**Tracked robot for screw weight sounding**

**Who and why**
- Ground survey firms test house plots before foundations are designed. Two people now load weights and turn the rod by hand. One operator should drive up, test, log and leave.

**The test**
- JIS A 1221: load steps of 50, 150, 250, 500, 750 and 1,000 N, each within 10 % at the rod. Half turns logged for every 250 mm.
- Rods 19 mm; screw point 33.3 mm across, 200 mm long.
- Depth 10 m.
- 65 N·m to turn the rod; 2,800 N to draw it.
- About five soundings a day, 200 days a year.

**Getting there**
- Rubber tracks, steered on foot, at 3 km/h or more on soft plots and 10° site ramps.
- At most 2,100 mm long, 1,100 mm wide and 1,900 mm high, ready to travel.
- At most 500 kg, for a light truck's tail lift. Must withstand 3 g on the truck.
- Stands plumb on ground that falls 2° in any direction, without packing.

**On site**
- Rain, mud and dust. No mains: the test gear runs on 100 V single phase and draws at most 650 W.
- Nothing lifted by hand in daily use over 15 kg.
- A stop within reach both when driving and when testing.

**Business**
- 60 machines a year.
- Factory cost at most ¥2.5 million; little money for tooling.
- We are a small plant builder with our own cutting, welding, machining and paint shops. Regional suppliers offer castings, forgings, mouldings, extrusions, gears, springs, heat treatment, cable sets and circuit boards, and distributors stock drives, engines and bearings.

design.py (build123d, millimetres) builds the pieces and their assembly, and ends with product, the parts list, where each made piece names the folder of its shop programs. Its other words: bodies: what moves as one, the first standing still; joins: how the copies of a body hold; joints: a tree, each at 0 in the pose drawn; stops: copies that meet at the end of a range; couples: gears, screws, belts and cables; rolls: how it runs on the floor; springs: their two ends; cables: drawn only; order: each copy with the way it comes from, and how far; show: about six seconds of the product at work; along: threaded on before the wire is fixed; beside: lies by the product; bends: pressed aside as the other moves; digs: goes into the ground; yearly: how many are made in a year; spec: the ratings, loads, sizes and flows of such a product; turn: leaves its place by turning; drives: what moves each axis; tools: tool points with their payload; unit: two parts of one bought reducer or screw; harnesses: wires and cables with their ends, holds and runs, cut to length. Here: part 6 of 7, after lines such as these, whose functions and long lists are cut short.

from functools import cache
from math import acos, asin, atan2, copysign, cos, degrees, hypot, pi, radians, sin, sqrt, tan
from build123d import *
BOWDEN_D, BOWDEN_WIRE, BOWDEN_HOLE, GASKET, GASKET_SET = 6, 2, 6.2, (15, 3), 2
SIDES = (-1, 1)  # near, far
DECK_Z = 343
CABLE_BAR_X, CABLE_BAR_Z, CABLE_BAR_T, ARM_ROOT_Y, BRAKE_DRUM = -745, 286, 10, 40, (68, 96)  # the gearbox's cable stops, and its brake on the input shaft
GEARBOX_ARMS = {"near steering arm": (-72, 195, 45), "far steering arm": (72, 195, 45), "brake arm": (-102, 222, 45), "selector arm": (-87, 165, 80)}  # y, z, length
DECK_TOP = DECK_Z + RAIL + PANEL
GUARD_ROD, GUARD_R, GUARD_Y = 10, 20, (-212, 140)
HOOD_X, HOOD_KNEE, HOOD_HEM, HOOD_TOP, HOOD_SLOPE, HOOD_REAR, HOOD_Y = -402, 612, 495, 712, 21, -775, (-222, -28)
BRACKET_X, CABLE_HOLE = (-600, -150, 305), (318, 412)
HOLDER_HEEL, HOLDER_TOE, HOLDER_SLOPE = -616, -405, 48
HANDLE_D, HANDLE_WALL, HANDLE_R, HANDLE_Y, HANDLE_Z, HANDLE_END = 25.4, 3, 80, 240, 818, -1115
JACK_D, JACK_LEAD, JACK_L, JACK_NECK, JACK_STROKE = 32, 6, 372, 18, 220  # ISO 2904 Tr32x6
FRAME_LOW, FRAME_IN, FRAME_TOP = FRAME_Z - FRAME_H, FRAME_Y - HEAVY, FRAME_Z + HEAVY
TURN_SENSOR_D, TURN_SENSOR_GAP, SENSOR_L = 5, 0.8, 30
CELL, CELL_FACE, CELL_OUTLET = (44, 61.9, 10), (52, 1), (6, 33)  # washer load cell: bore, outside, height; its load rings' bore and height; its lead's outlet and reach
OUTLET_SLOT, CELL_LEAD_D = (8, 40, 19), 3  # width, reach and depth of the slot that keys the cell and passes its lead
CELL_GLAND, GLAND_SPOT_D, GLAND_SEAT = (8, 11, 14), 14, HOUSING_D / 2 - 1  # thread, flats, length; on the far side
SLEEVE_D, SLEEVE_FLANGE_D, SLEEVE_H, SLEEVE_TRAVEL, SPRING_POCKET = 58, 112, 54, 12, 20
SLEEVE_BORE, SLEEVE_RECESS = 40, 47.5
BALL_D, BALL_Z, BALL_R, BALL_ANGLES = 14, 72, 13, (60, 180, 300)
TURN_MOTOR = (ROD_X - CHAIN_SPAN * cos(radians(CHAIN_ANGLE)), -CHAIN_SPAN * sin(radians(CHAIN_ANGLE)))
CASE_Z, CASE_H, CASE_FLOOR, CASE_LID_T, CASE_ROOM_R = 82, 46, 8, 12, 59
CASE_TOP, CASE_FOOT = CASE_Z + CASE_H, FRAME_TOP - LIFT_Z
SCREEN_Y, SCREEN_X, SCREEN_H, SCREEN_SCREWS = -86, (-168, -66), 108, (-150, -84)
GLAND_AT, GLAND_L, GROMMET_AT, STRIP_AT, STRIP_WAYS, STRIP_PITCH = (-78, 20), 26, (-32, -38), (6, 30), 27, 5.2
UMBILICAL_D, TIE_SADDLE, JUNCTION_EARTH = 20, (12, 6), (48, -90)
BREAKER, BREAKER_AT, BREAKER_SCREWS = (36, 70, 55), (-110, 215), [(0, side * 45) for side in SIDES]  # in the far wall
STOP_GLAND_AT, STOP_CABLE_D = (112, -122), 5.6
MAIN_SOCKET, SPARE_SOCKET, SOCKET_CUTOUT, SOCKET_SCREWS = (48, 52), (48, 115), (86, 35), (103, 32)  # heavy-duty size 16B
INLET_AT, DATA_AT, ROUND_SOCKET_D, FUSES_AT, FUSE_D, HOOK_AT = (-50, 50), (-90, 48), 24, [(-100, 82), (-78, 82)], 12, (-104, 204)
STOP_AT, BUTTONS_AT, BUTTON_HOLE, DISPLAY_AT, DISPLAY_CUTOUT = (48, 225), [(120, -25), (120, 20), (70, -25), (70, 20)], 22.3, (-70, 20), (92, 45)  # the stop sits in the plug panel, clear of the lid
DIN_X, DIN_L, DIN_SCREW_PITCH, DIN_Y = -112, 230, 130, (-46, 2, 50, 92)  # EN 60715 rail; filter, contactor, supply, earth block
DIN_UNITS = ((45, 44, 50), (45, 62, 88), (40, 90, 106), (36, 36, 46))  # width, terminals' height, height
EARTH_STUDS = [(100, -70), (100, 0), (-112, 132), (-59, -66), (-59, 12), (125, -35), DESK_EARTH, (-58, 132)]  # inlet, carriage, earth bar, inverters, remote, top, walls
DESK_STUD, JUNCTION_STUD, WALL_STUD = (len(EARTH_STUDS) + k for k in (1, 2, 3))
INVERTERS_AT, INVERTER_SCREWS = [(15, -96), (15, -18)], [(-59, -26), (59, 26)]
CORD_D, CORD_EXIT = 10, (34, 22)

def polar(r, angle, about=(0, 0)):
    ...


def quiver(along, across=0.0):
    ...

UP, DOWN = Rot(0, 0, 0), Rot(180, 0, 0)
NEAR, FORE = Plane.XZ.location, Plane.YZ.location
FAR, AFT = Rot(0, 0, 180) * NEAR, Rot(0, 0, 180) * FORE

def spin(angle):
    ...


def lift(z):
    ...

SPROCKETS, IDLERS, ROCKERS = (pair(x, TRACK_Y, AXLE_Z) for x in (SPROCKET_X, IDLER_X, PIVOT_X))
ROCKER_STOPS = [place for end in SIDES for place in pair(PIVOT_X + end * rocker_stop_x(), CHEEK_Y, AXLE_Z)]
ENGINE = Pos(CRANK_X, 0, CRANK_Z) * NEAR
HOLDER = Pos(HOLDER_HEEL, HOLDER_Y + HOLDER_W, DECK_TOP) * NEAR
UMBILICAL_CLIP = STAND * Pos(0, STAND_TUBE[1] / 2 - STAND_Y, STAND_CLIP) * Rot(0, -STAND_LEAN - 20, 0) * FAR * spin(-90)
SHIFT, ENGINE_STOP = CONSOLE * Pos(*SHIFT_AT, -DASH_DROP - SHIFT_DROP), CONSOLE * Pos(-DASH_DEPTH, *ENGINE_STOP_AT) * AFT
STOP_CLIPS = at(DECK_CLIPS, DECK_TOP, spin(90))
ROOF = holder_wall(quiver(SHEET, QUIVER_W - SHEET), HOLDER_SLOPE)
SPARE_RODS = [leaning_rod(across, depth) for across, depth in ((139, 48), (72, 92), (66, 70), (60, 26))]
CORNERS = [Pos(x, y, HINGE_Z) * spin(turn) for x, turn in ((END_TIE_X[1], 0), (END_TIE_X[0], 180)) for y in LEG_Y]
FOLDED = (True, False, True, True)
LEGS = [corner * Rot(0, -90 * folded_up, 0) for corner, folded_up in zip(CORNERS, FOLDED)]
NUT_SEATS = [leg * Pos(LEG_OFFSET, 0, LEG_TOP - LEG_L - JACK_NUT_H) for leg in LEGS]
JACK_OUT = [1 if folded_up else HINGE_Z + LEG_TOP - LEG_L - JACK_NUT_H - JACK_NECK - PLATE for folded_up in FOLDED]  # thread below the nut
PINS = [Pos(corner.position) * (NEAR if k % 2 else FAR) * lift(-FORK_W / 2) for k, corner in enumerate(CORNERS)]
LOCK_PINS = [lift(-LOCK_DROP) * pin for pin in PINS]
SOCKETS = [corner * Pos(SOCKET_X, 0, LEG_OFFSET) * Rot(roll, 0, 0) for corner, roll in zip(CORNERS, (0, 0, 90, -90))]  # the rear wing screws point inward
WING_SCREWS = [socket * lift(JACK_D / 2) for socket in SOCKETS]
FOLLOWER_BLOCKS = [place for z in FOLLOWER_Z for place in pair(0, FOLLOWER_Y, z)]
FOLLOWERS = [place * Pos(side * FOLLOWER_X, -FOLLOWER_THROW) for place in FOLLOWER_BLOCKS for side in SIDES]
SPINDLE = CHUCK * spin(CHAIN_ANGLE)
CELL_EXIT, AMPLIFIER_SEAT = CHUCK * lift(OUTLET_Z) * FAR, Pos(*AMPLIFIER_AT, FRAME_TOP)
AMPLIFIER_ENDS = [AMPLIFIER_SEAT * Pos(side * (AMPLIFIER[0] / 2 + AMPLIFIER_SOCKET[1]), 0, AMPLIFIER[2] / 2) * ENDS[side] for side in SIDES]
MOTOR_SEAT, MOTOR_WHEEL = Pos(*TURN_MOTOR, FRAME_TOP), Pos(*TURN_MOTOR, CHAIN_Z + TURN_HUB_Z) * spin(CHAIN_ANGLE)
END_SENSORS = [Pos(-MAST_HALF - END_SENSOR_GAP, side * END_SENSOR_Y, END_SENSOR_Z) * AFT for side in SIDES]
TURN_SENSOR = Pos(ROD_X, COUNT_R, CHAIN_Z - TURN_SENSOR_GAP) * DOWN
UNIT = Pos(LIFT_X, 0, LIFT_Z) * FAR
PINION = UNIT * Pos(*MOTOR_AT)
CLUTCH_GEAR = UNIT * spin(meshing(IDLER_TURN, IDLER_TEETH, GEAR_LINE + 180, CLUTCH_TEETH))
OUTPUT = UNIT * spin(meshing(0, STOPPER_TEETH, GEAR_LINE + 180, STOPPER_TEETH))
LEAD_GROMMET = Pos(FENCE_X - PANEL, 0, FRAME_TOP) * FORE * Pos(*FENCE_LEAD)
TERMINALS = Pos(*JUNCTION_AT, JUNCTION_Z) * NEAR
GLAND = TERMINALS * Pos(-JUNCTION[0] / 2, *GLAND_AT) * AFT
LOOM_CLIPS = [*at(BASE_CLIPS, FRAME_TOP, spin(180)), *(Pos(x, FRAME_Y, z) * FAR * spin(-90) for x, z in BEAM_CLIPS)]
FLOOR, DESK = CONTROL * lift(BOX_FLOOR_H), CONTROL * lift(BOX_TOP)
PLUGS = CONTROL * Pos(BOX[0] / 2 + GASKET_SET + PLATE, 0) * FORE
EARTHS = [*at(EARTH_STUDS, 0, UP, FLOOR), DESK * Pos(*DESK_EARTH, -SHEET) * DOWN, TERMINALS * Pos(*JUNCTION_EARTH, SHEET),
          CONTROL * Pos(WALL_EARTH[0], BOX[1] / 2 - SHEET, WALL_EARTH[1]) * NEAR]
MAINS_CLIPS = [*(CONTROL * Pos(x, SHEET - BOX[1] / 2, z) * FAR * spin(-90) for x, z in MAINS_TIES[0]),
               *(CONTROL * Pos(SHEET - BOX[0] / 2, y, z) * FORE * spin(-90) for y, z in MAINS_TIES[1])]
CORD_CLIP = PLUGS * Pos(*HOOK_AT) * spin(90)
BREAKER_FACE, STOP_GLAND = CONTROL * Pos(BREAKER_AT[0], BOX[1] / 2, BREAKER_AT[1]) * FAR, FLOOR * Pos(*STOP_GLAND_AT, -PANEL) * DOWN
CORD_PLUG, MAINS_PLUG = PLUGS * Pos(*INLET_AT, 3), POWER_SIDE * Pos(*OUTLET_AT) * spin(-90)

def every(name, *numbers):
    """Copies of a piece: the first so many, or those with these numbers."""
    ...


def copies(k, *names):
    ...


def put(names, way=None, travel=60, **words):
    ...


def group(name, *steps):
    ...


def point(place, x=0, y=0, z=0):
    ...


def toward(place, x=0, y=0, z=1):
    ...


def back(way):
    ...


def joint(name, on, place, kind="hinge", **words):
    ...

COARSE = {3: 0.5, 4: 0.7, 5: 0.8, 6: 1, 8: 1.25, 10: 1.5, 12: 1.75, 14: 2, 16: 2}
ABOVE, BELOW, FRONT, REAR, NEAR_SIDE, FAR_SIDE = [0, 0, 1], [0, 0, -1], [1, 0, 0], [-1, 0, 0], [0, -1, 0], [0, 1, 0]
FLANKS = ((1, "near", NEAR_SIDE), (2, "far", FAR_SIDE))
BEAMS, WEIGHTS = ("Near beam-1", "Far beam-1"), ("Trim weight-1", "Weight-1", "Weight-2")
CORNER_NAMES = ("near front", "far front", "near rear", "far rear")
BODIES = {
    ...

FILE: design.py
    "lift": [*copies(1, "Near beam", "Far beam", "Guide back", "Front deck", "Chain shoe", "Chuck plate", "Motor plate", "Rating plate",
                     "Chuck housing", "Chuck cap", "Turn motor", "Chuck chain", "Chain guard", "Lift base", "Gear case",
                     "Gear case lid", "Lift motor", "Reducer", "Pinion bearing outer", "Idler pin",
                     "Powder clutch", "Encoder", "Sprocket screen", "Terminal box", "Terminal lid", "Lid pull",
                     "Terminal roof", "Terminal floor", "Terminal gasket", "Encoder tether", "Turn sensor", "Load cell", "Stack shim", "Cell gland", "Cell amplifier",
                     "Terminal strip", "Gland", "Gland nut", "Grommet", "Sprocket guard", "Lead grommet"), *copies(JUNCTION_STUD, "Earth stud", "Earth washer", "Earth nut"),
             *(c for count, names in ((2, ("Guide channel", "Guide cap", "Weight hanger", "Shoe sleeve", "Shoe screw", "Roller race outer", "Angular bearing outer",
                                           "Lip seal", "Foot dowel", "Case dowel", "Encoder screw", "Strip screw", "Sensor", "Sensor nut", "Turn sensor nut",
                                           "Carriage handle", "Locating tab", "Clamp block", "Clamp bolt", "Lift bolt", "Seat block", "Bolt block",
                                           "Terminal box screw", "Striker", "Amplifier screw")),
                                      (3, ("Cross wall",)), (5, ("Tie mount", "Clip screw")), (7, ("Terminal lid screw",)), (10, ("Face screw",)),
                                      (4, ("Follower block", "Thrust button", "Button shim", "Housing screw", "Chuck bolt", "Base screw", "Case foot screw",
                                           "Cap screw", "Turn motor screw", "Turn motor washer", "Motor plate screw", "Case screw", "Clutch screw", "Pillar", "Guard screw")),
                                      (8, ("Follower stud", "Follower washer", "Follower nut")))
               for name in names for c in every(name, count))],
    **{f"follower {k}": [f"Follower roller-{k}"] for k in range(1, 9)},
    "chuck": [*copies(1, "Chuck shaft", "Sleeve spring", "Sleeve key", "Chuck collar", "Collar ring", "Seal spacer", "Cell spacer",
                      "Chuck key", "Chuck sprocket", "Shaft nut", "Rod", "Short rod", "Screw point"),
              *every("Chuck ball", 3), *every("Cross pin", 2), *every("Roller race inner", 2), *every("Angular bearing inner", 2)],
    "sleeve": ["Chuck sleeve-1"],
    **{f"weight {k}": [weight, *every("Weight handle", 2 * k - 1, 2 * k)] for k, weight in enumerate(WEIGHTS, 1)},
    "lid": ["Box lid-1", *every("Lid leaf", 2), *every("Lid keeper", 2), "Rating plate-2"],
    "turn motor": [*copies(1, "Turn motor shaft", "Motor sprocket", "End washer", "End bolt"), *(c for name in ("Turn key", "Turn freewheel", "Hub circlip") for c in every(name, 2))],
    "climber": copies(1, "Reducer shaft", "Lift key", "Lift sprocket", "Encoder stub", "Encoder rotor", "Rotor screw"),
    "output shaft": copies(1, "Reducer hub", "Clutch output", "Output key", "Output gear", "Output circlip"),
    "pinion": copies(1, "Lift motor hub", "Pinion shaft", "Pinion key", "Lift freewheel", "Stopper gear", "Pinion bearing inner"),
    "idler gear": ["Idler gear-1", "Idler bush-1"],
    "clutch input": copies(1, "Clutch input", "Clutch key", "Clutch gear", "Clutch circlip"),
}

# Welds are MAG fillets; sheet of 1.5 is stitched, but the seams of both electric boxes are TIG-welded tight.
# Screws in tapped holes take medium thread locker; the gear case's lid and the chuck's cap take liquid gasket.
WELDS = [
    (every("Stop pad", 4), every("Track beam", 2)), (every("Rocker stop", 4), every("Stop pad", 4)), (every("Tail doubler", 2), every("Frame cheek", 2)),
    ("Clutch lug-1", "Clutch bracket-1"), (every("Console nut", 3), "Control panel-1"), (every("Keeper nut", 2), "Frame cheek-2"),
    (every("Track beam", 2), "Pivot shaft-1"), (every("Frame post", 4) + every("Tension lug", 2) + every("Frame cheek", 2), every("Track beam", 2)),
    (every("Frame cheek", 2), every("Frame post", 2)), (every("Frame post", 2) + every("Frame cheek", 2), "Engine bed-1"), (every("Frame post", 3, 4), "Bolster-1"),
    (every("Rocker plate", 1, 3, 2, 4), every("Rocker hub", 2)), (every("Tension slide", 2), "Front axle-1"), (every("Tension lug", 3, 4), every("Tension slide", 2)),
    *((every(tie, 4), rail) for tie,
      rails in (("Near tie", ("Outer rail-1", "Inner rail-1")), ("Far tie", ("Outer rail-2", "Inner rail-2")), ("Middle tie", every("Inner rail", 2))) for rail in rails),
    (every("Deck sleeve", 1, 2, *range(7, 13)), every("Inner rail", 2)),
         (every("Deck sleeve", 3, 4), "Middle tie-3"), (every("Deck sleeve", 5, 6), ["Near tie-3", "Far tie-3"]),
    (every("Outer rail cap", 4) + every("Lifting eye", 4) + every("Lashing loop", 2), every("Outer rail", 2)), (every("Inner rail cap", 4), every("Inner rail", 2)),
    ([*every("Outer rail", 2), *every("Inner rail", 2), *every("Deck hoop", 2), *every("Guard hoop", 2),
      *every("Holder side", 2), *every("Hinge lug", 8), *every("Socket post", 4), *every("Shelf bracket", 3)], "Deck plate-1"),
    (every("Hinge lug", *range(9, 17)), [f"{side} tie-{k}" for k in (2, 1) for side in ("Near", "Near", "Far", "Far")]),
    (every("Shelf bracket", 3), "Outer rail-2"), (every("Shelf bracket", 3), "Shelf-1"), (every("Socket post", 4) + every("Weld nut", 4), every("Stow socket", 4)),
    *((every("Guard bar", 2), other) for other in ("Guard hoop-1", "Guard hoop-2", "Engine hood-1")), ("Guard hoop-1", "Engine hood-1"),
    *((copies(1, "Holder wrap", "Quiver bed", "Quiver roof", "Bin wall"), side) for side in every("Holder side", 2)),
         ("Holder peg-1", "Quiver roof-1"), ("Wrench hook-1", "Quiver bed-1"),
    (every("Handle tube", 2), every("Handle foot", 2)), ([*every("Handle tube", 2), "Console plate-1", *every("Stand post", 2)], "Console-1"),
    (every("Stand post", 2), "Stand rung-1"), (every("Stand post", 2), "Stand rest-1"),
    (every("Leg plate", 4), every("Leg tube", 4)), (every("Jack screw", 4), every("Jack foot", 4)),
    *(([*every("Base tie", 2), "Level gauge-1"], leg) for leg in every("Base leg", 2)), (every("Base loop", 2) + every("Base sleeve", 6), every("Base leg", 2)),
    (["Mast foot-1", "Backing plate-1", "Mast cap-1", *every("Guide rail", 2)], "Mast-1"), (every("Top bar cap", 2) + every("Top pad", 2), "Top bar-1"),
    *(([*every("Cross wall", 3), "Guide back-1", "Front deck-1"], beam) for beam in BEAMS),
    (every("Guide channel", 2) + every("Striker", 2), "Guide back-1"), (every("Guide channel", 2), "Cross wall-1"),
         (every("Guide cap", 2) + every("Follower block", 4), every("Guide channel", 2)),
    (every("Seat block", 2) + every("Bolt block", 2), [*BEAMS, "Cross wall-3", "Cross wall-3"]), (every("Weight hanger", 2) + every("Carriage handle", 2), "Front deck-1"),
    (every("Locating tab", 2) + every("Clamp block", 2), "Lift base-1"),
    (every("Weight handle", 6), [weight for weight in WEIGHTS for _ in SIDES]), ("Lid pull-1", "Terminal lid-1"), (["Terminal roof-1", "Terminal floor-1"], "Terminal box-1"),
    (["Box far wall-1", "Lid catch-1"], "Box near wall-1"), ("Lid catch-2", "Box far wall-1"), (every("Box sleeve", 4), "Box floor-1"),
         (every("Fixed leaf", 2), "Top panel-1"), (every("Lid leaf", 2) + every("Lid keeper", 2), "Box lid-1"),
]
PRESSED = [
    (every("Idler bearing outer", 1, 3, 2, 4), every("Idler wheel", 2)), (every("Roller bearing outer", 1, 3, 5, 7, 2, 4, 6, 8), every("Track roller", 4)),
    (every("Grip", 2), every("Handle tube", 2)), (every("Thrust button", 4), every("Follower block", 4)),
    (every("Lip seal", 2), ["Chuck housing-1", "Chuck cap-1"]), (every("Roller race inner", 2) + every("Angular bearing inner", 2), "Chuck shaft-1"),
    (every("Turn freewheel", 2), "Motor sprocket-1"), (["Stopper gear-1", "Pinion shaft-1"], "Lift freewheel-1"), (every("Cross pin", 2), "Chuck collar-1"),
    ("Mains plug-1", "Generator-1"),  # gripped by the outlet's sprung contacts and pulled by hand
    ("Plug sleeve-1", "Heavy plug-1"), (every("Case dowel", 2) + every("Foot dowel", 2), "Gear case-1"), ("Pinion bearing inner-1", "Pinion shaft-1"),
    (every("Pivot bush", 1, 3, 2, 4), every("Rocker hub", 2)), ("Idler bush-1", "Idler gear-1"), ("Idler pin-1", "Gear case lid-1"),
           (every("Standoff", 6) + every("Clinch nut", 6) + every("Wall nut", 4) + every("Earth stud", len(EARTH_STUDS)), "Box floor-1"),
    (every("Earth stud", DESK_STUD, JUNCTION_STUD), ["Top panel-1", "Terminal box-1"]), (every("Cover nut", 2) + every("Deck nut", 2), "Deck plate-1"),
    (f"Earth stud-{WALL_STUD}", "Box far wall-1"), (every("Tie stud", 3), "Box near wall-1"),
]
CLAMPED = [(["Steering perch-1", "Steering perch-2", "Throttle perch-1", "Clutch perch-1"], every("Handle tube", 2))]
SWITCHGEAR = copies(1, "Mains filter", "Contactor", "Power supply", "Distribution block")
SNAPPED = [(SWITCHGEAR, "DIN rail-1"), ("Grommet-1", "Terminal box-1"), (every("Shelf grommet", 2), every("Shelf bracket", 2, 3)),
           (["Heavy plug-1", "Socket cover-1"], ["Heavy socket-1", "Remote socket-1"]),
           (every("Hub circlip", 2), "Motor sprocket-1"), (["Clutch circlip-1", "Output circlip-1"], ["Clutch input-1", "Clutch output-1"])]
GLUED = [(["Quiver trim-1", "Pocket trim-1"], "Holder side-1"), (["Lid bumper-1", "Vent mat-1"], "Box near wall-1"),
         (copies(1, "Terminal gasket", "Top gasket", "Panel gasket"), copies(1, "Terminal lid", "Top panel", "Plug panel")),
         (every("Rating plate", 2), ["Terminal lid-1", "Box lid-1"]), ("Level vial-1", "Level gauge-1")]  # self-adhesive, but for the vial
RESTING = [([*every("Spare rod", 4), "Pipe wrench-1"], "Holder wrap-1"), (every("Spare rod", 4), "Quiver trim-1"), ("Pipe wrench-1", "Wrench hook-1")]

def running_gear(k, side, out):
    """One side's sprocket, idler, rocker and track."""
    rollers = (2 * k - 1, 2 * k)
    bearing = lambda name, n: copies(n, f"{name} bearing inner", f"{name} bearing outer")
    return [
        put(f"Axle key-{k}", toward(SPROCKETS[k - 1], 1, 0, 0), 20), put(f"Drive sprocket-{k}", out, 100), put(f"Hub washer-{k}", out), put(f"Hub bolt-{k}", out),
        group(f"{side} idler", put(f"Idler wheel-{k}"), put(bearing("Idler", 2 * k - 1), back(out)),
              put(f"Idler spacer-{k}", out, 80), put(bearing("Idler", 2 * k), out)),
        put(f"@{side} idler", out, 120), put(f"Idler washer-{k}", out), put(f"Idler nut-{k}", out),
        *(group(f"roller {n}", put(f"Track roller-{n}"), put(bearing("Roller", 2 * n - 1), back(out)),
                put(f"Roller sleeve-{n}", out, 80), put(bearing("Roller", 2 * n), out),
                put(f"Roller spacer-{2 * n - 1}", back(out)), put(f"Roller spacer-{2 * n}", out)) for n in rollers),
        group(f"{side} fork", put(f"Rocker hub-{k}"), put(f"Rocker plate-{2 * k - 1}", back(out)), put(f"Rocker plate-{2 * k}", out)),
        group(f"{side} rocker", put(f"@{side} fork"), put(f"Pivot bush-{2 * k - 1}", back(out)), put(f"Pivot bush-{2 * k}", out),
              *(put(f"@roller {n}", BELOW, 140) for n in rollers), put([f"Roller axle-{n}" for n in rollers], out, 150),
              *(put([f"Roller {name}-{2 * n - end}" for n in rollers], way) for end, way in enumerate((out, back(out))) for name in ("washer", "nut"))),
        put(f"@{side} rocker", out, 170), put(f"Pivot washer-{k}", out), put(f"Pivot nut-{k}", out),
        put(f"Track-{k}", in_place="wound"),  # an endless belt, levered round the wheels with the front axle slid back
    ]


def outrigger(k, corner):
    outward, along, pin = toward(CORNERS[k - 1], 1, 0, 0), toward(LEGS[k - 1]), toward(PINS[k - 1], z=-1)
    return [
        group(f"{corner} leg", put(f"Leg tube-{k}"), put(f"Leg plate-{k}", toward(LEGS[k - 1], -1, 0, 0))),
        put(f"@{corner} leg", outward, 120), put(f"Hinge pin-{k}", pin, 38), put(f"Hinge clip-{k}", toward(PINS[k - 1], 0, 1, 0), 20), put(f"Lock pin-{k}", pin, 50),
        group(f"{corner} screw", put(f"Jack foot-{k}"), put(f"Jack screw-{k}", along)),
        group(f"{corner} jack", put(f"@{corner} screw"), put(f"Jack nut-{k}", along, JACK_L, lead=JACK_LEAD, at=point(NUT_SEATS[k - 1]))),
        put(f"@{corner} jack", back(along), JACK_L), put(f"Wing screw-{k}", path=[toward(WING_SCREWS[k - 1], z=90), toward(CORNERS[k - 1], 300, 0, 0)]),
    ]


def outrigger_joints(k, corner):
    """A stowed jack's screw lies in its socket; drawn out of it, the leg swings down and is pinned, and the nut is run up to it."""
    stowed, seat, out = FOLDED[k - 1], NUT_SEATS[k - 1], JACK_OUT[k - 1]
    unpinned = {f"{corner} pin.slide": 45}
    free = {f"{corner} clamp": 360} if stowed else {**unpinned, f"{corner} leg": -90}
    return [
        # A lowered leg is held by its lock pin, and its jack by the ground; the hand holds them only while they are moved
        joint(f"{corner} leg", "frame", CORNERS[k - 1] * FAR, range=[0, 90] if stowed else [-90, 0],
              after={**unpinned, **free, f"{corner} jack.slide": 140} if stowed else unpinned,
              holds_by=copies(k, "Wing screw", "Jack screw") if stowed else "hand"),
        joint(f"{corner} jack", f"{corner} leg", seat * DOWN, "turn-slide",
              range={"slide": [0, JACK_L], "turn": [-180, 180]}, comes_out=True, after=free, holds_by="hand"),
        joint(f"{corner} nut", f"{corner} jack", seat, "screw", pitch=JACK_LEAD, range=[360 * (limit - out) / JACK_LEAD for limit in (0, JACK_STROKE)],
              after={**free, f"{corner} jack.slide": JACK_STROKE + 2 - out}),
        joint(f"{corner} pin", "frame", LOCK_PINS[k - 1] * DOWN, "turn-slide", range={"slide": [0, 45], "turn": [-180, 180]}, comes_out=True),
        joint(f"{corner} clamp", "frame", WING_SCREWS[k - 1], "screw", pitch=COARSE[8], range=[0, 3600], comes_out=True),
    ]


SLOPE = toward(HOLDER, *polar(1, HOLDER_SLOPE), 0)
ORDER = [
    *(group(f"stop {k}", put(f"Stop pad-{k}"), put(f"Rocker stop-{k}", toward(place))) for k, place in enumerate(ROCKER_STOPS, 1)),
    *(group(f"{side} cheek", put(f"Frame cheek-{k}"), put(f"Tail doubler-{k}", back(out))) for k, side, out in FLANKS),
    group("track frame", put("Track beam-1"), put("Pivot shaft-1", FAR_SIDE, 250), put("Track beam-2", FAR_SIDE, 250),
          put(every("Frame post", 4), ABOVE), put(every("Tension lug", 2), ABOVE),
          *(put(name, out) for k, side, out in FLANKS for name in (f"@{side} cheek", f"@stop {k}", f"@stop {k + 2}")), put(["Engine bed-1", "Bolster-1"], ABOVE),
          put(every("Keeper nut", 2), FAR_SIDE, 20)),
    put("@track frame"),
    group("front axle", put("Front axle-1"), put(every("Tension slide", 2), REAR), put(every("Tension lug", 3, 4), ABOVE)),
    put("@front axle", FRONT, 150), put(every("Tension nut", 6), ABOVE), put(every("Tension bolt", 2), FRONT, 200),
    group("clutch bracket", put("Clutch bracket-1"), put("Clutch lug-1", FAR_SIDE)),
    group("engine", put(copies(1, "Engine", "Fuel tank", "Air cleaner", "Crankshaft", "Throttle arm")),
          put("@clutch bracket", FAR_SIDE, 80), put(every("Flange screw", 4), FAR_SIDE), put("Clutch arm-1", FAR_SIDE),
          put(every("Arm screw", 2), FAR_SIDE), put(["Jockey stud-1", "Jockey roller-1"], FAR_SIDE),
          put("Clutch spring-1", REAR), put("Clutch plunger-1", REAR, 80), put("Clutch plunger clip-1", FAR_SIDE, 20),
          put("Return spring-1", FAR_SIDE), put("Pulley key-1", REAR), put("Engine pulley-1", FAR_SIDE), put("Pulley screw-1", FRONT, 30)),
    put("@engine", ABOVE), put(every("Engine bolt", 4), BELOW), put(every("Engine nut", 4), ABOVE, 22),
    group("transaxle", put([*copies(1, "Transaxle", "Lay gear", "Input shaft", "Brake arm", "Selector arm"), *every("Drive axle", 2), *every("Steering arm", 2)]),
          put("Brake spring-1", ABOVE), put("Brake plunger-1", ABOVE), put("Brake plunger clip-1", REAR, 20),
          put("Pulley key-2", REAR), put("Input pulley-1", FAR_SIDE), put("Pulley screw-2", FRONT, 30)),
    put("@transaxle", BELOW, 300), *(put(every("Transaxle bolt", 2 * k - 1, 2 * k), out) for k, _, out in FLANKS),
    *(step for flank in FLANKS for step in running_gear(*flank)),
    put("Vee belt-1", in_place="wound"),  # slipped over the pulleys
    put(every("Belt keeper", 2), path=[[0, -20, 0], [0, 0, -120]]),

    group("rod holder", put("Holder side-2"), *(put(name, NEAR_SIDE, 130) for name in copies(1, "Holder wrap", "Quiver bed", "Quiver roof", "Bin wall", "Holder side")),
          put("Holder peg-1", toward(ROOF)), put("Wrench hook-1", toward(ROOF, z=-1))),
    group("guard", put("Guard hoop-1"), put(every("Guard bar", 2), FAR_SIDE), put("Guard hoop-2", FAR_SIDE), put("Engine hood-1", ABOVE, 250)),
    group("deck plate", put("Deck plate-1"), put(every("Cover nut", 2) + every("Deck nut", 2), BELOW)),
    group("deck", put("Inner rail-1"), put(every("Middle tie", 4), FAR_SIDE), put("Inner rail-2", FAR_SIDE),
          put(every("Near tie", 4), NEAR_SIDE), put("Outer rail-1", NEAR_SIDE),
          put(every("Far tie", 4), FAR_SIDE), put("Outer rail-2", FAR_SIDE),
          put(every("Outer rail cap", 2) + every("Inner rail cap", 2), FRONT), put(every("Outer rail cap", 3, 4) + every("Inner rail cap", 3, 4), REAR),
          put(every("Deck sleeve", 12), ABOVE), put("@deck plate", ABOVE),
          put(every("Hinge lug", 8), ABOVE), put(every("Hinge lug", *range(9, 17)) + every("Lashing loop", 2), BELOW),
          put(every("Socket post", 4), ABOVE), put(every("Stow socket", 4), ABOVE),
          *(put(f"Weld nut-{k}", toward(socket), 20) for k, socket in enumerate(SOCKETS, 1)),
          put(every("Lifting eye", 1, 3), NEAR_SIDE), put(every("Lifting eye", 2, 4), FAR_SIDE),
          put(every("Deck hoop", 2) + every("Shelf bracket", 3), ABOVE), put("Shelf-1", ABOVE),
          put("@guard", ABOVE), put("@rod holder", ABOVE)),
    group("handles", put("Console-1"), put("Console plate-1", FRONT), put(every("Stand post", 2), ABOVE), put("Stand rung-1", FRONT), put("Stand rest-1", ABOVE),
          *(put(f"Handle tube-{k}", out) for k, _, out in FLANKS), put(every("Handle foot", 2), BELOW)),
    group("deck with handles", put("@deck"), put("@handles", ABOVE, 400), put(every("Handle bolt", 2), BELOW, 70)),
    put("@deck with handles", ABOVE, 400), put(every("Deck bolt", 4), ABOVE), put("Belt cover-1", path=[[0, 45, 0], [60, 0, 80], [0, 400, 0]]),
         put(every("Cover screw", 2), ABOVE, 20), put(every("Shelf grommet", 2), REAR, 20),
    put(every("Deck tie mount", 2), ABOVE), put(every("Deck screw", 2), ABOVE),
    put(["Throttle perch-1", "Throttle lever-1"], REAR, 220), *(put(copies(k, "Steering perch", "Steering lever"), REAR, 200) for k in (1, 2)),
    put(["Clutch perch-1", "Clutch lever-1"], REAR, 200), put(every("Grip", 2), REAR, 130),
    group("control panel", put("Control panel-1"), put(every("Console nut", 3), REAR, 20)),
    group("controls", put("@control panel"), put(["Shift base-1", "Shift lever-1"], BELOW), put(every("Shift screw", 2), ABOVE),
          put("Engine stop-1", REAR), put("Engine stop nut-1", FRONT, 45)),
    put("@controls", REAR, 150), put(every("Console bolt", 3), FRONT, 25),
    *(step for k, corner in enumerate(CORNER_NAMES, 1) for step in outrigger(k, corner)),

    group("base", put("Base leg-1"), put(every("Base tie", 2), FAR_SIDE), put("Base leg-2", FAR_SIDE),
          put([*every("Base sleeve", 6), *every("Base loop", 2), "Level gauge-1"], ABOVE)),
    put("@base", ABOVE, 150), put(every("Eye bolt", 2), ABOVE, 120), put(every("Eye washer", 2), BELOW, 20), put(every("Eye nut", 2), BELOW, 20),
    group("mast", put("Mast foot-1"), put("Mast-1", ABOVE), put("Backing plate-1", ABOVE),
          put("Mast cap-1", ABOVE), *(put(f"Guide rail-{k}", out) for k, _, out in FLANKS)),
    put("@mast", ABOVE), put(every("Mast bolt", 4), ABOVE, 130), put(every("Mast nut", 4), BELOW, 25), put([*every("Buffer", 2), "Level vial-1"], ABOVE),
    *(group(f"{side} guide", put(f"Guide channel-{k}"), put(every("Follower block", k, k + 2), back(out)), put(f"Guide cap-{k}", ABOVE)) for k, side, out in FLANKS),
    group("carriage frame", put("Guide back-1"), put(every("Striker", 2), REAR), put("@near guide", FRONT), put("@far guide", FRONT),
          put("Cross wall-1", FRONT), *(put(BEAMS[k - 1], out) for k, _, out in FLANKS),
          put(every("Cross wall", 2, 3), ABOVE, 100), put(every("Seat block", 2) + every("Bolt block", 2), BELOW, 100),
          put("Front deck-1", FRONT, 400), put(every("Weight hanger", 2) + every("Carriage handle", 2), ABOVE)),
    group("spindle", put("Chuck shaft-1"), put("Sleeve key-1", toward(SPINDLE, 1, 0, 0)), put("Sleeve spring-1", ABOVE, 100),
          *(put(f"Chuck ball-{k}", toward(SPINDLE, *polar(1, angle), 0)) for k, angle in enumerate(BALL_ANGLES, 1)),
          put("Chuck sleeve-1", ABOVE, 100), put("Chuck collar-1", ABOVE), put(every("Cross pin", 2), toward(SPINDLE, 0, 1, 0)), put("Collar ring-1", ABOVE)),
    group("chuck", put("Chuck housing-1"), put("Lip seal-1", BELOW), put("Chuck plate-1", BELOW), put(every("Housing screw", 4), BELOW),
          *(put(copies(k, f"{name} inner", f"{name} outer"), ABOVE, 80) for name, k in (("Roller race", 1), ("Angular bearing", 1), ("Angular bearing", 2))),
          put(["Load cell-1", "Cell spacer-1"], ABOVE), put("Cell gland-1", FAR_SIDE, 20),
          put(copies(2, "Roller race inner", "Roller race outer"), ABOVE, 80), put("Stack shim-1", ABOVE),
          put("Chuck cap-1", ABOVE), put(every("Cap screw", 4), ABOVE), put("Lip seal-2", ABOVE), put("@spindle", ABOVE, 140)),
    group("chain guard", put("Chain guard-1"), put("Turn sensor-1", BELOW), put("Turn sensor nut-1", BELOW), put("Turn sensor nut-2", ABOVE)),
    group("motor sprocket", put("Motor sprocket-1"), put("Hub circlip-1", BELOW, 10),
          *(put(copy, ABOVE) for copy in ("Turn key-2", *every("Turn freewheel", 2), "Hub circlip-2"))),
    group("turn motor", put(["Turn motor-1", "Turn motor shaft-1"]), put("Motor plate-1", BELOW, 80), put(every("Motor plate screw", 4), BELOW)),
    group("carriage", put("@carriage frame"),
          *(put(f"{name}-{k}", toward(place, z=-1), 20) for k, place in enumerate(FOLLOWER_BLOCKS, 1) for name in ("Button shim", "Thrust button")),
          *(put(copies(k, "Follower stud", "Follower roller"), toward(place, z=-1), 40) for k, place in enumerate(FOLLOWERS, 1)),
          *(put(f"Follower {name}-{k}", toward(place)) for k, place in enumerate(FOLLOWERS, 1) for name in ("washer", "nut")),
          put("Chain shoe-1", REAR), put(every("Shoe sleeve", 2), REAR), put(every("Shoe screw", 2), REAR),
          put(every("Sensor", 2), REAR, 45), put(every("Sensor nut", 2), REAR, 30),
          put("@turn motor", ABOVE), put(every("Turn motor washer", 4), ABOVE, 30), put(every("Turn motor screw", 4), ABOVE, 30),
          put("@chuck", ABOVE, 100), put(every("Chuck bolt", 4), ABOVE, 30), put("Cell amplifier-1", ABOVE), put(every("Amplifier screw", 2), ABOVE, 30),
          put("Seal spacer-1", BELOW), put("Chuck key-1", toward(SPINDLE, 1, 0, 0), 20),
          put("Chuck sprocket-1", BELOW, 90), put("Shaft nut-1", BELOW), put("Turn key-1", toward(MOTOR_WHEEL, 1, 0, 0), 20),
          put("@motor sprocket", BELOW, 90), put("End washer-1", BELOW), put("End bolt-1", BELOW, 80),
          put("Chuck chain-1", in_place="opened"), put(every("Pillar", 4), BELOW, 100), put("@chain guard", BELOW), put(every("Guard screw", 4), BELOW)),
    put("@carriage", ABOVE, 560),
    put("Chain bracket-1", REAR), put(every("Bracket screw", 2), REAR), put(every("Buffer", 3, 4), BELOW, 20),
    put("Rack chain-1", in_place="threaded"), put("Anchor nut-1", ABOVE), put("Anchor nut-2", ABOVE),
    group("top bar", put("Top bar-1"), *(put(f"Top bar cap-{k}", out) for k, _, out in FLANKS), put(every("Top pad", 2), BELOW)),
    put("@top bar", ABOVE), put(every("Top bar screw", 2), ABOVE),

    group("stopper gear", put("Stopper gear-1"), put("Lift freewheel-1", FAR_SIDE)),
    group("pinion", put("Pinion shaft-1"), put("@stopper gear", NEAR_SIDE, 70), put("Pinion key-1", REAR),
          put(["Pinion bearing inner-1", "Pinion bearing outer-1"], FAR_SIDE)),
    group("idler gear", put("Idler gear-1"), put("Idler bush-1", FAR_SIDE)),
    group("case lid", put("Gear case lid-1"), put(copies(1, "Powder clutch", "Clutch input", "Clutch output"), FAR_SIDE, 100), put(every("Clutch screw", 4), NEAR_SIDE),
          put("Clutch key-1", toward(CLUTCH_GEAR, 1, 0, 0), 20), put("Clutch gear-1", NEAR_SIDE, 90), put("Clutch circlip-1", NEAR_SIDE),
          put("@idler gear", NEAR_SIDE), put("Idler pin-1", NEAR_SIDE), put("@pinion", NEAR_SIDE),
          put("Output circlip-1", NEAR_SIDE), put("Output key-1", toward(OUTPUT, 1, 0, 0), 20), put("Output gear-1", NEAR_SIDE, 70)),
    group("lid with pull", put("Terminal lid-1"), put("Lid pull-1", NEAR_SIDE)),
    group("terminal lid", put("@lid with pull"), put("Terminal gasket-1", FAR_SIDE), put("Rating plate-1", NEAR_SIDE)),
    group("lift base", put("Lift base-1"), put(every("Clamp block", 2), ABOVE), put(every("Locating tab", 2), BELOW)),
    group("lift gearbox", put("Gear case-1"), put(every("Case dowel", 2), FAR_SIDE), put(copies(1, "Reducer", "Reducer hub", "Reducer shaft"), NEAR_SIDE),
          put(["Lift motor-1", "Lift motor hub-1"], NEAR_SIDE, 130),
          put(every("Face screw", 10), FAR_SIDE, 70), put("@case lid", FAR_SIDE, 100), put(every("Case screw", 4), FAR_SIDE),
          put("Lift key-1", FRONT), put("Lift sprocket-1", NEAR_SIDE, 130), put("Encoder stub-1", NEAR_SIDE, 130)),
    group("encoder", put("Sprocket screen-1"), put(copies(1, "Encoder", "Encoder rotor", "Encoder tether"), FAR_SIDE), put(every("Encoder screw", 2), FAR_SIDE)),
    group("lift unit", put("@lift base"), put("Sprocket guard-1", ABOVE), put("@encoder", ABOVE), put(every("Base screw", 4), ABOVE), put("Lead grommet-1", REAR, 20),
          put("@lift gearbox", FAR_SIDE, 260), put(every("Foot dowel", 2), BELOW), put(every("Case foot screw", 4), BELOW), put("Rotor screw-1", FRONT, 120)),
    put("@lift unit", REAR, 170), *(put(f"Clamp bolt-{k}", path=[[0, 0, 51], [0, 150 * out[1], 0]]) for k, _, out in FLANKS), put(every("Lift bolt", 2), BELOW, 100),
    group("terminal shell", put("Terminal box-1"), put("Terminal floor-1", BELOW), put("Terminal roof-1", ABOVE)),
    group("terminal box", put("@terminal shell"), put(f"Earth stud-{JUNCTION_STUD}", FAR_SIDE), *(put(copy, NEAR_SIDE) for copy in copies(JUNCTION_STUD, "Earth washer", "Earth nut")),
          put("Grommet-1", FAR_SIDE), put("Gland-1", REAR), put("Gland nut-1", FRONT, 20),
          put("Terminal strip-1", NEAR_SIDE), put(every("Strip screw", 2), NEAR_SIDE, 70)),
    put("@terminal box", NEAR_SIDE), put(every("Terminal box screw", 2), path=[[0, 0, 32], [0, -80, 0]]),
    *(put(every(name, *numbers), way, 12) for numbers, way in (((1, 2), ABOVE), ((3, 4, 5), FAR_SIDE)) for name in ("Tie mount", "Clip screw")),

    group("plug panel", put("Plug panel-1"), put([*copies(1, "Heavy socket", "Remote socket", "Power inlet", "Data socket", "Cord clip", "Stop button"), *every("Fuse holder", 2)], FRONT),
          put([*every("Socket screw", 8), "Cord clip screw-1"], FRONT),
          put("Panel gasket-1", REAR), put(every("Panel spacer", 4), REAR), put(every("Socket nut", 2) + every("Fuse nut", 2) + ["Button nut-1"], REAR)),
    group("floor pan", put("Box floor-1"), put(every("Box sleeve", 4), BELOW)),
    group("chassis", put("@floor pan"), put([*every("Standoff", 6), *every("Clinch nut", 6), *every("Earth stud", len(EARTH_STUDS)), "Stop gland-1"], BELOW, 30),
          put(every("Wall nut", 1, 3), FAR_SIDE, 15), put(every("Wall nut", 2, 4), NEAR_SIDE, 15),
          put(["DIN rail-1", "Stop gland nut-1"], ABOVE), put(every("Inverter", 2) + every("Earth washer", len(EARTH_STUDS)), ABOVE, 120),
          put(every("Chassis screw", 6) + every("Earth nut", len(EARTH_STUDS)), ABOVE, 120),
          put(SWITCHGEAR, ABOVE, 120), put("Controller board-1", ABOVE, 120), put(every("Board screw", 6), ABOVE, 120)),
    put("@chassis", ABOVE), put(every("Box screw", 4), ABOVE), put(every("Box nut", 4), path=[[0, 0, -35], [0, 400, 0]]),
    group("box", put("Box near wall-1"), put("Box far wall-1", FAR_SIDE, 300), put("Lid catch-1", REAR), put("Lid catch-2", FRONT)),
    group("box shell", put("@box"), put("Vent mat-1", FAR_SIDE),
          put(f"Earth stud-{WALL_STUD}", FAR_SIDE), *(put(copy, NEAR_SIDE) for copy in copies(WALL_STUD, "Earth washer", "Earth nut")),
          *(put(f"{name}-{k}", toward(place, z=way), 30) for k, place in enumerate(MAINS_CLIPS, 1) for name, way in (("Tie stud", -1), ("Wall tie mount", 1), ("Tie nut", 1))),
          put("Box grip-1", FRONT), put(every("Grip screw", 2), REAR, 30), put("Breaker-1", FAR_SIDE), put(every("Breaker screw", 2), FAR_SIDE)),
    put("@box shell", ABOVE, 200), put(every("Wall screw", 1, 3), NEAR_SIDE, 15), put(every("Wall screw", 2, 4), FAR_SIDE, 15),
    put("@plug panel", FRONT, 45), put(every("Panel screw", 4), FRONT, 15),
    group("box top", put("Top panel-1"), *(put(copies(k, "Fixed leaf", "Lid leaf"), NEAR_SIDE) for k in (1, 2)), put("Box lid-1", NEAR_SIDE),
          put("Lid keeper-1", REAR), put("Lid keeper-2", FRONT)),
    group("desk", put("@box top"), put(f"Earth stud-{DESK_STUD}", ABOVE), *(put(copy, BELOW) for copy in (*copies(DESK_STUD, "Earth washer", "Earth nut"), "Top gasket-1")),
          put("Display gasket-1", ABOVE), put([*every("Push button", 4), "Display-1"], ABOVE),
          put(every("Button nut", 2, 3, 4, 5) + every("Display screw", 4), BELOW), put("Rating plate-2", NEAR_SIDE)),
    put("Lid bumper-1", NEAR_SIDE, 20), put("@desk", ABOVE, 100), put(every("Top screw", 2), REAR, 20), put(every("Top screw", 3, 4), FRONT, 20),
    put(copies(1, "Generator", "Generator cover", "Generator handle", "Starter ring", "Starter grip"), ABOVE, 100), put(every("Generator bolt", 4), BELOW, 20),
    put(["Heavy plug-1", "Socket cover-1", "Cord plug-1"], FRONT), put("Plug sleeve-1", FRONT), put("Mains plug-1", NEAR_SIDE),
    put("Umbilical clip-1", FAR_SIDE, 30), put("Stand screw-1", FAR_SIDE, 30),
    put("@terminal lid", NEAR_SIDE), put(every("Terminal lid screw", 6, 7), NEAR_SIDE),
    put(every("Terminal lid screw", 3), FRONT, 15), put(every("Terminal lid screw", 4, 5), REAR, 15),

    *(step for k, weight in enumerate(WEIGHTS, 1) for step in (
        group(f"weight {k}", put(weight), put(f"Weight handle-{2 * k - 1}", NEAR_SIDE), put(f"Weight handle-{2 * k}", FAR_SIDE)),
                                                               put(f"@weight {k}", path=[[0, 0, 40], [200, 0, 0]]))),
    put("Rod-1", ABOVE, 800, aside={"Chuck sleeve-1": [0, 0, -SLEEVE_TRAVEL],
                                    **{f"Chuck ball-{k}": toward(SPINDLE, *polar((SLEEVE_RECESS - BALL_D) / 2 - BALL_R - 0.1, angle), 0) for k, angle in enumerate(BALL_ANGLES, 1)}}),
    put("Short rod-1", BELOW, 30), put("Screw point-1", BELOW, 30),
    put(["Quiver trim-1", "Pocket trim-1"], SLOPE, 30),
    *(put(f"Spare rod-{k}", toward(place, z=-1), 620) for k, place in enumerate(SPARE_RODS, 1)),
         *(put(f"Spare short rod-{k}", toward(SPARE_RODS[0], z=-1)) for k in (1, 2)),
    put("Pipe wrench-1", path=[[0, 35, 0], toward(HOLDER, *quiver(380), 0)]), put("Ground pad-1", ABOVE),
]


# ======== Wiring
BOARD_PINS = {
    "J1": ("+24V_IN", "GND"),
    "J2": ("+24V_SAFE", "CLUTCH", "BRAKE", "+24V", "GND", "ENC_A", "ENC_B", "TOP", "BOTTOM", "TURNS", "LOAD"),
    "J3": ("UP", "DOWN", "LIFT_FAST", "GND", "BRAKE", "BRAKE_LOW"), "J4": ("RUN", "TURN_FAST", "GND"),
    "J5": ("+24V", "+24V_SAFE", "START", "HALT", "RAISE", "LOWER", "GND", "+5V", "SDA", "SCL", "GND"),
    "J6": ("+24V_SAFE", "CONTACTOR"), "J7": ("DATA_A", "DATA_B", "GND"), "J8": ("+24V", "DATA_A", "DATA_B", "GND"),
}
EMPTY_WAYS = {"J2": 1}  # so that its plug does not fit J5
# net: wire, amps
NETS = {
    **{f"{pole}{stage}": (f"1.5 mm2 {colour}", 9) for pole, colour in (("L", "black"), ("N", "white")) for stage in range(5)}, "PE": ("1.5 mm2 green-yellow", 0),
    **{f"{motor}_{phase}": (f"0.75 mm2 {colour}", 1.3) for motor in ("LIFT", "TURN") for phase, colour in zip("UVW", ("red", "white", "black"))},
    "+24V_IN": ("AWG20 red", 1.6), "+24V": ("AWG22 red", 1.4), "+24V_SAFE": ("AWG22 orange", 1.4),
        "GND": ("AWG22 blue", 1.6), "CLUTCH": ("AWG22 violet", 0.85), "BRAKE": ("AWG22 brown", 0.42), "GND>PE": ("0.75 mm2 green-yellow", 0),
}
SIGNAL = ("AWG24 yellow", 0.1)
SERIAL = {"+24V": ("AWG24 red", 0.2), "GND": ("AWG24 blue", 0.2), "DATA_B": ("AWG24 white", 0.1)}  # RS-485
BRIDGE = {"EXCITE_P": "red", "EXCITE_N": "black", "BRIDGE_P": "green", "BRIDGE_N": "white"}
LIFT_PHASES, TURN_PHASES = ([f"{motor}_{phase}" for phase in "UVW"] for motor in ("LIFT", "TURN"))
CORES = (*LIFT_PHASES, *TURN_PHASES, *BOARD_PINS["J2"], "PE")
FIELD = {"lift": (*LIFT_PHASES, "PE", "+24V_SAFE", "BRAKE"), "turn": (*TURN_PHASES, "PE"),
         "clutch": ("+24V_SAFE", "CLUTCH"), "encoder": ("+24V", "GND", "ENC_A", "ENC_B"), "load": ("+24V", "LOAD"),
         **{net.lower(): ("+24V", "GND", net) for net in ("TOP", "BOTTOM", "TURNS")}}
STRIP = sorted(((net, f"{unit}.{pin}") for unit, nets in FIELD.items() for pin, net in enumerate(nets, 1)),
               key=lambda way: CORES.index(way[0]))  # ways of one net are bridged


def wire(net, start, finish, sizes=NETS):
    return [net, start, finish, *sizes.get(net, SIGNAL)]


def end(copy, by, place, **words):
    """The wires leave along the place's z, side by side along its x."""
    return {"on": copy, "by": by, "at": point(place), "out": toward(place), "row": toward(place, 1, 0, 0), **words}


def hold(place, **words):
    return {"at": point(place), "along": toward(place), **words}


def in_clip(place, d, copy):
    return hold(place * Pos(d / 2 + 8, 0, d / 2 + 2.2) * FAR, by=copy)


def on_mount(place, r, copy):
    """A bundle of radius r, tied to the saddle of a tie mount."""
    return hold(place * Pos(TIE_SADDLE[0], 0, TIE_SADDLE[1] + r) * FAR, tie=copy)


def plug(ref):
    return {"board": "Controller board-1", "ref": ref}


def rail_end(k, side, y=0, pitch=8):
    return end(SWITCHGEAR[k], "ferrule", FLOOR * Pos(DIN_X + side * 32, DIN_Y[k] + y, DIN_UNITS[k][1]) * spin(90), pitch=pitch)


def breaker_end(side):
    """Line above, load below."""
    return end("Breaker-1", "ferrule", BREAKER_FACE * Pos(0, side * 25, -BREAKER[2]) * DOWN, pitch=8)


def once_shut(wire_end):
    """The plug panel is wired on the bench; its wires' other ends go on when it is screwed to the box."""
    return {**wire_end, "after": "Panel screw-1"}


def inverter_end(k, side):
    """Mains at the rear, commands on top, motor at the front."""
    return end(f"Inverter-{k}", "ferrule", FLOOR * Pos(*INVERTERS_AT[k - 1]) * Pos(side * 39, 0, 85 if side else 105) * spin(90), pitch=8 if side else 4)


def panel_end(copy, spot, by="solder", **words):
    return end(copy, by, PLUGS * Pos(*spot, -22) * DOWN, **words)


def earth_end(k, way):
    return {**end(f"Earth stud-{k}", "ring M4", EARTHS[k - 1] * way), "row": toward(EARTHS[k - 1])}


def strip_ends(side):
    """The strip is wired in blocks of five ways, and one of two for earth: the umbilical at the front, the carriage's leads at the rear."""
    middles = [(first + min(first + 5, STRIP_WAYS) - STRIP_WAYS) / 2 * STRIP_PITCH for first in range(0, STRIP_WAYS, 5)]
    return {f"block{k}": end("Terminal strip-1", "ferrule",
                             TERMINALS * Pos(STRIP_AT[0] + side * 11, STRIP_AT[1] + y, 12) * FORE * (UP if side > 0 else DOWN), pitch=STRIP_PITCH)
            for k, y in enumerate(middles, 1)}


def strip_pin(way):
    return f"block{way // 5 + 1}.{way % 5 + 1}"


def in_box(*spots):
    return [point(FLOOR, *spot) for spot in spots]


def leads(name, nets, start, length, finish, *spots, sizes=NETS, cover="ties", after="Board screw-6"):
    """Wires inside the control box, pin to pin, tied into a bundle."""
    via = ["a", length, *in_box(*spots), "b"]
    return {"name": name, "after": after, "ends": {"a": start, "b": finish}, "runs": [{"via": via, "cover": cover} if len(nets) > 1 else via],
            "wires": [wire(net, f"a.{pin}", f"b.{pin}", sizes) for pin, net in enumerate(nets, 1)]}


def stop_lead(name, button, terminal, after, holds, *via):
    """From a stop button's make contact to the engine's ignition."""
    return {"name": name, "after": after, "ends": {"button": button, "engine": end("Engine-1", "Superseal 2", terminal)}, "holds": holds, "runs": [["button", *via, "engine"]],
            "cables": [{"kind": "2x0.75 rubber cable", "d": STOP_CABLE_D, "from": "button", "to": "engine",
                        "cores": [["IGNITION", "1", "1", "brown", 1], ["CRANKCASE", "2", "2", "blue", 1]]}]}


# Supply: the generator's 100 V, 16 A, through two 10 A fuses, the leakage breaker and the filter (stages 0 to 3).
# The contactor (stage 4) feeds two 200 W inverters: Inverter-1 the lift motor, Inverter-2 the turn motor, 200 V 1.3 A each.
# 24 V 2.5 A from the power supply feeds the board (fuse 2 A), which makes 5 V 0.5 A for itself and the display.
# Board outputs: Q1 the powder clutch, Q2 the lift brake, Q3 the contactor, U5 the inverters' commands.
# The brake's current also passes the lift inverter's brake relay, which closes only once the motor has torque: a trip or a dead inverter applies the brake without the processor.
# The clutch's current is measured in the coil's own loop, and amplified to 4.4 V an ampere.
# The rod's load is measured by the cell in the chuck. Its amplifier draws 4 to 20 mA from 24 V through LOAD, U7 reads this, and the processor trims the clutch's current until the step is met.
# Inputs: four buttons, and through optocouplers at 24 V 7 mA the encoder and three sensors. The 24 V return is earthed at the supply.
# The stop button breaks +24V_SAFE: the contactor drops both inverters and the brake closes. Its second contact earths the engine's ignition, as does the stop at the handles.
# The umbilical carries all of the carriage's circuits. It is a hybrid cable: each motor's three cores lie in a screen of their own, and the signals
# are twisted in a third; the EMC glands earth the screens at both ends.
HARNESSES = [
    {"name": "Power cord", "after": "Mains plug-1",
     "ends": {name: end(socket, "M23 3", place * Pos(0, *CORD_EXIT) * FAR, drawn=drawn)
              for name, socket, drawn, place in (("box", "Power inlet-1", "Cord plug-1", CORD_PLUG), ("source", "Generator-1", "Mains plug-1", MAINS_PLUG))},
     "holds": {"clip": in_clip(CORD_CLIP, CORD_D, "Cord clip-1")},
     "runs": [["box", 225, [325, 300, 595], [319, 256, 640], "clip", 875, [307, 326, 635], [309, 260, 592], [270, 222, 535], [57, 225, 486], [-130, 222, 462], "source"]],
     "cables": [{"kind": "3x1.5 rubber cable", "d": CORD_D, "from": "source", "to": "box",
                 "cores": [[net, str(pin), str(pin), NETS[net][0].split()[-1], NETS[net][1]] for pin, net in enumerate(("L0", "N0", "PE"), 1)]}]},
    {"name": "Inlet", "after": "Fuse nut-2",
     "ends": {"inlet": panel_end("Power inlet-1", INLET_AT, pitch=6), **{f"fuse{k}": panel_end(f"Fuse holder-{k}", spot, pitch=5) for k, spot in enumerate(FUSES_AT, 1)},
              "breaker": once_shut(breaker_end(1)), "earth": once_shut(earth_end(1, FAR))},
     "holds": {"fork": hold(FLOOR * Pos(112, -76, 101)), **{f"tie{k}": on_mount(place, 3.5, f"Wall tie mount-{k}") for k, place in enumerate(MAINS_CLIPS, 1)}},
     "runs": [["inlet", 100, "fork"], ["fuse1", 65, "fork"], ["fuse2", 60, "fork"], ["earth", 121, "fork"],
              {"via": ["fork", 135, "tie1", 125, "tie2", 145, "tie3", 145, "breaker"], "cover": "sleeve"}],
     "wires": [wire("L0", "inlet.1", "fuse1.1"), wire("N0", "inlet.2", "fuse2.1"), wire("PE", "inlet.3", "earth.1"),
               wire("L1", "fuse1.2", "breaker.1"), wire("N1", "fuse2.2", "breaker.2")]},
    leads("Breaker to filter", ("L2", "N2"), once_shut(breaker_end(-1)), 235, rail_end(0, -1), (-128, -10, 160)),
    leads("Filter to block", ("L3", "N3", "PE"), rail_end(0, 1), 190, rail_end(3, 1), (-62, -25, 75), (-58, 60, 70)),
    leads("Block to supply", ("L3", "N3", "PE"), rail_end(3, -1, -9, 5), 125, rail_end(2, -1), (-144, 72, 118)),
    leads("Block to contactor", ("L3", "N3"), rail_end(3, -1, 4, 5), 230, rail_end(1, -1), (-146, 85, 125), (-146, 35, 135)),
    leads("Block to chassis", ("PE",), rail_end(3, -1, 14), 90, earth_end(3, AFT), (-146, 122, 45)),
    leads("Supply to earth", ("GND>PE",), rail_end(2, 1, 15), 115, rail_end(3, 1, 15), (-76, 88, 112)),
    leads("Lift inverter feed", ("L4", "N4"), rail_end(1, 1, -15, 6), 155, inverter_end(1, -1), (-62, -50, 120)),
    leads("Turn inverter feed", ("L4", "N4"), rail_end(1, 1, -1, 6), 110, inverter_end(2, -1), (-55, -8, 115)),
    *(leads(f"{name} inverter earth", ("PE",), end(f"Inverter-{k}", "ferrule", FLOOR * Pos(*INVERTERS_AT[k - 1]) * Pos(-52, -15, 45) * AFT),
            70, earth_end(k + 3, NEAR), after="Earth nut-6") for k, name in enumerate(("Lift", "Turn"), 1)),
    leads("Top panel earth", ("PE",), earth_end(7, FAR), 426, earth_end(DESK_STUD, NEAR), (125, 134, 50), (125, 130, 110), (55, 125, 190), (125, 134, 286), after="Panel screw-1"),
    leads("Wall earth", ("PE",), earth_end(8, AFT), 190, earth_end(WALL_STUD, NEAR), (-88, 134, 30), (-68, 140, 110), after="Wall screw-4"),

    leads("Board supply", BOARD_PINS["J1"], plug("J1"), 165, rail_end(2, 1), (-45, 90, 110)),
    leads("Contactor coil", BOARD_PINS["J6"], plug("J6"), 140, rail_end(1, 1, 15, 5), (-48, 35, 90)),
    leads("Lift commands", BOARD_PINS["J3"], plug("J3"), 275, inverter_end(1, 0), (-8, 30, 125), (0, -50, 145)),
    leads("Turn commands", BOARD_PINS["J4"], plug("J4"), 170, inverter_end(2, 0), (14, 30, 120)),
    leads("Data", BOARD_PINS["J7"], once_shut(plug("J7")), 240, panel_end("Data socket-1", DATA_AT, pitch=5), (80, 25, 40), (86, -85, 28),
          sizes=SERIAL, cover="twisted", after="Fuse nut-2"),
    leads("Remote", BOARD_PINS["J8"], once_shut(plug("J8")), 136, panel_end("Remote socket-1", SPARE_SOCKET, "ferrule", pitch=6, keyed="coding B"), (85, 50, 81),
          sizes=SERIAL, cover="twisted", after="Fuse nut-2"),
    leads("Remote earth", ("PE",), panel_end("Remote socket-1", (SPARE_SOCKET[0] - 35, SPARE_SOCKET[1]), "ferrule"), 120, once_shut(earth_end(6, FAR)), (120, -5, 55),
          after="Fuse nut-2"),
    {"name": "Carriage socket", "after": "Fuse nut-2",
     "ends": {"socket": panel_end("Heavy socket-1", MAIN_SOCKET, "ferrule", pitch=4.4), "lift": once_shut(inverter_end(1, 1)),
              "turn": once_shut(inverter_end(2, 1)), "board": once_shut(plug("J2")), "earth": once_shut(earth_end(2, FORE))},
     "holds": {"fork": hold(FLOOR * Pos(108, 30, 66))},
     "runs": [["socket", 60, "fork"], ["earth", 90, "fork"],
              *({"via": ["fork", length, *in_box(spot), name], "cover": "ties"}
                for name, length, spot in (("board", 155, (95, 70, 100)), ("lift", 185, (85, -50, 125)), ("turn", 120, (80, 5, 118))))],
     "wires": [*(wire(net, f"{name}.{pin}", f"socket.{CORES.index(net) + 1}")
                 for name, nets in (("lift", LIFT_PHASES), ("turn", TURN_PHASES), ("board", BOARD_PINS["J2"]), ("earth", ("PE",)))
                 for pin, net in enumerate(nets, 1))]},
    {"name": "Desk", "after": "Panel screw-1",
     "ends": {"board": plug("J5"), "display": end("Display-1", "JST XH 4", DESK * Pos(*DISPLAY_AT, -28) * DOWN),
              "stop": end("Stop button-1", "ferrule", PLUGS * Pos(*STOP_AT, -42) * DOWN, pitch=10),
              **{f"button{k}": end(f"Push button-{k}", "solder", DESK * Pos(*spot, -42) * DOWN, pitch=10) for k, spot in enumerate(BUTTONS_AT, 1)}},
     "holds": {"fork": hold(DESK * Pos(85, 10, -125))},
     "runs": [{"via": ["board", 295, *in_box((20, 125, 110), (20, 70, 165)), "fork"], "cover": "spiral"},
              ["fork", 75, "stop"], ["fork", 200, "display"], *(["fork", length, f"button{k}"] for k, length in enumerate((105, 95, 100, 90), 1))],
     "wires": [wire("+24V", "board.1", "stop.1"), wire("+24V_SAFE", "board.2", "stop.2"),
               *(wire(net, f"board.{k + 2}", f"button{k}.1") for k, net in enumerate(BOARD_PINS["J5"][2:6], 1)),
               *(wire("GND", f"button{k - 1}.2" if k > 1 else "board.7", f"button{k}.2") for k in range(1, 5)),
               *(wire(net, f"board.{k + 7}", f"display.{k}") for k, net in enumerate(BOARD_PINS["J5"][7:], 1))]},
    stop_lead("Handle stop", end("Engine stop-1", "ferrule", ENGINE_STOP * lift(-42) * DOWN, pitch=6), ENGINE * Pos(-90, 0, 75) * AFT, "Console bolt-1",
              {"handle": hold(Pos(-838, (HANDLE_D + STOP_CABLE_D) / 2 + 0.5 - HANDLE_Y, 750) * Rot(0, 120, 0), tie="Handle tube-1"),
               "guard": hold(Pos(HOOD_REAR - STOP_CABLE_D / 2 - 0.5, GUARD_Y[0], 570) * DOWN, tie="Guard hoop-1")},
              255, [-882, -110, 776], "handle", 208, "guard", 235, [-765, -130, 460]),
    stop_lead("Box stop", end("Stop button-1", "ferrule", PLUGS * Pos(STOP_AT[0] - 11, STOP_AT[1], -32) * AFT, pitch=6), ENGINE * Pos(63, -68) * FORE, "Panel screw-1",
              {"gland": hold(STOP_GLAND * lift(10), by="Stop gland-1"),
               **{f"tie{k}": on_mount(place, STOP_CABLE_D / 2, f"Deck tie mount-{k}") for k, place in enumerate(STOP_CLIPS, 1)},
               "guard": hold(Pos(HOOD_X - GUARD_ROD / 2, GUARD_Y[1] - (GUARD_ROD + STOP_CABLE_D) / 2 - 0.5, DECK_TOP + 50) * Rot(0, -145, 0), tie="Guard hoop-2")},
              330, *in_box((135, -60, 180), (112, -128, 90)), "gland", 185, [200, 232, 396], "tie2", 330, "tie1", 285, [-270, 212, 392], [-365, 150, 455], "guard", 215),
    {"name": "Umbilical", "after": "Stand screw-1",
     "ends": {"plug": end("Heavy socket-1", "heavy-duty 18", PLUGS * Pos(*MAIN_SOCKET, 206), drawn="Plug sleeve-1", amps=16, keyed="coding A"),
              **strip_ends(1), "earth": earth_end(JUNCTION_STUD, FAR),
              "cut": {**hold(GLAND * lift(-16), by="strip"), "body": "lift"}},
     "holds": {"gland": hold(GLAND * lift(10), by="Gland-1"), "fork": hold(TERMINALS * Pos(44, -52, 26) * FAR),
               "stand": in_clip(UMBILICAL_CLIP, UMBILICAL_D, "Umbilical clip-1"),
               "guard": hold(Pos(HOOD_REAR - GUARD_ROD / 2, GUARD_Y[1] + (GUARD_ROD + UMBILICAL_D) / 2 + 1, 560) * Rot(0, -50, 0), tie="Guard hoop-2")},
     "runs": [["plug", 1620, [585, 420, 490], [560, 345, 435], *([x, *CABLE_HOLE] for x in (BRACKET_X[2], 80, BRACKET_X[1])), [-400, 225, 400], [-600, 165, 430], "guard",
               700, [-810, 185, 700], [-835, 190, 830], [-905, 140, 868], [-950, 40, 895], "stand",
               795, [-735, -25, 1010], [-675, 25, 1115], [-530, -5, 1210], "gland", 27, "cut"],
              {"via": ["cut", 100, "fork"], "cover": "ties"},
              *(["fork", length, f"block{k}"] for k, length in enumerate((43, 71, 97, 126, 156, 176), 1)), ["fork", 50, "earth"]],
     "cables": [{"kind": "18x1.5 screened robot cable", "d": UMBILICAL_D, "from": "plug", "to": "cut",
                 "cores": [[net, str(pin), str(pin), NETS.get(net, SIGNAL)[0].split()[-1], NETS.get(net, SIGNAL)[1]] for pin, net in enumerate(CORES, 1)]}],
     "wires": [*(wire(net, f"cut.{pin}", strip_pin([way[0] for way in STRIP].index(net))) for pin, net in enumerate(CORES, 1)),
               wire("PE", strip_pin(STRIP_WAYS - 1), "earth.1")]},
    {"name": "Carriage", "after": "Clip screw-5",
     "ends": {**strip_ends(-1),
              "lift": end("Lift motor-1", "lead", PINION * spin(-20) * Pos(68, -25, -2) * NEAR),
              "turn": end("Turn motor-1", "lead", Pos(TURN_MOTOR[0], TURN_MOTOR[1] + 82, FRAME_TOP + 80) * DOWN),
              "clutch": end("Powder clutch-1", "lead", UNIT * Pos(58, 0, CASE_TOP + CASE_LID_T + 31) * FORE),
              "encoder": end("Encoder-1", "lead", UNIT * Pos(0, -19, SCREEN_Y + 15) * NEAR), "load": end("Cell amplifier-1", "lead", AMPLIFIER_ENDS[0]),
              **{name: end(copy, "lead", place * lift(SENSOR_L))
                 for name, copy, place in zip(("top", "bottom", "turns"), (*every("Sensor", 2), "Turn sensor-1"), (*END_SENSORS, TURN_SENSOR))}},
     "holds": {"fork": hold(TERMINALS * Pos(*GROMMET_AT, 16))} | {f"tie{k}": on_mount(place, r, f"Tie mount-{k}")
                                                                  for k, (place, r) in enumerate(zip(LOOM_CLIPS, (6.5, 5, 5, 4, 2)), 1)},
     "runs": [{"via": via, "cover": "braid"} for via in (
         *(["fork", length, f"block{k}"] for k, length in enumerate((28, 50, 81, 107, 136, 156), 1)),
         ["fork", 145, point(TERMINALS, *GROMMET_AT), [-208, -68, 1260], "tie1"], ["tie1", 130, "tie2"],
                                                         ["tie2", 135, [-222, 160, 1215], "tie3"], ["tie3", 225, "tie4"], ["tie4", 150, "tie5"],
         ["tie1", 150, [-220, 25, 1280], "lift"], ["tie1", 146, point(LEAD_GROMMET), "encoder"], ["tie2", 130, [-222, 165, 1270], "clutch"],
                                                         ["tie4", 195, [112, 140, 1235], "turn"], ["tie4", 142, [95, 146, 1215], [105, 110, 1230], "load"],
         ["tie3", 300, [-125, 146, 1135], [-135, 110, 1130], [-135, 0, 1160], "top"], ["tie3", 225, [-112, 146, 1135], [-115, 110, 1130], "bottom"],
                                                         ["tie5", 220, [255, 146, 1140], [265, 100, 1126], "turns"])],
     "wires": [wire(net, strip_pin(way), pin) for way, (net, pin) in enumerate(STRIP)]},
    {"name": "Load cell", "after": "Amplifier screw-2",  # the lead is drawn out through the housing as the cell goes in, and then takes its plug
     "ends": {"cell": end("Load cell-1", "lead", CELL_EXIT * lift(CELL_OUTLET[1])), "amplifier": end("Cell amplifier-1", "M8 4", AMPLIFIER_ENDS[1], fitted_in_place=True)},
     "holds": {"gland": hold(CELL_EXIT * lift(GLAND_SEAT + 8), by="Cell gland-1")},
     "runs": [["cell", 24, "gland", 78, "amplifier"]],
     "cables": [{"kind": "4x0.08 screened cable", "d": CELL_LEAD_D, "from": "cell", "to": "amplifier",
                 "cores": [[net, str(pin), str(pin), colour, 0.01] for pin, (net, colour) in enumerate(BRIDGE.items(), 1)]}]},
]


# ======== Bowden cables and tethers
def cable(d, finish, *through):
    return {"d": d, "finish": finish, "through": [[body, list(spot), list(way)] for body, spot, way in through]}


def bowden(*through):
    return cable(BOWDEN_D, "black plastic", *through)


def down_to(arm):
    """Through the engine bed and the gearbox's cable stop to the eye of an arm."""
    y, z, _ = GEARBOX_ARMS[arm]
    return [(body, (CABLE_BAR_X, y, height), BELOW) for body, height in (("frame", DECK_Z + 15), ("frame", CABLE_BAR_Z), (arm, z))]
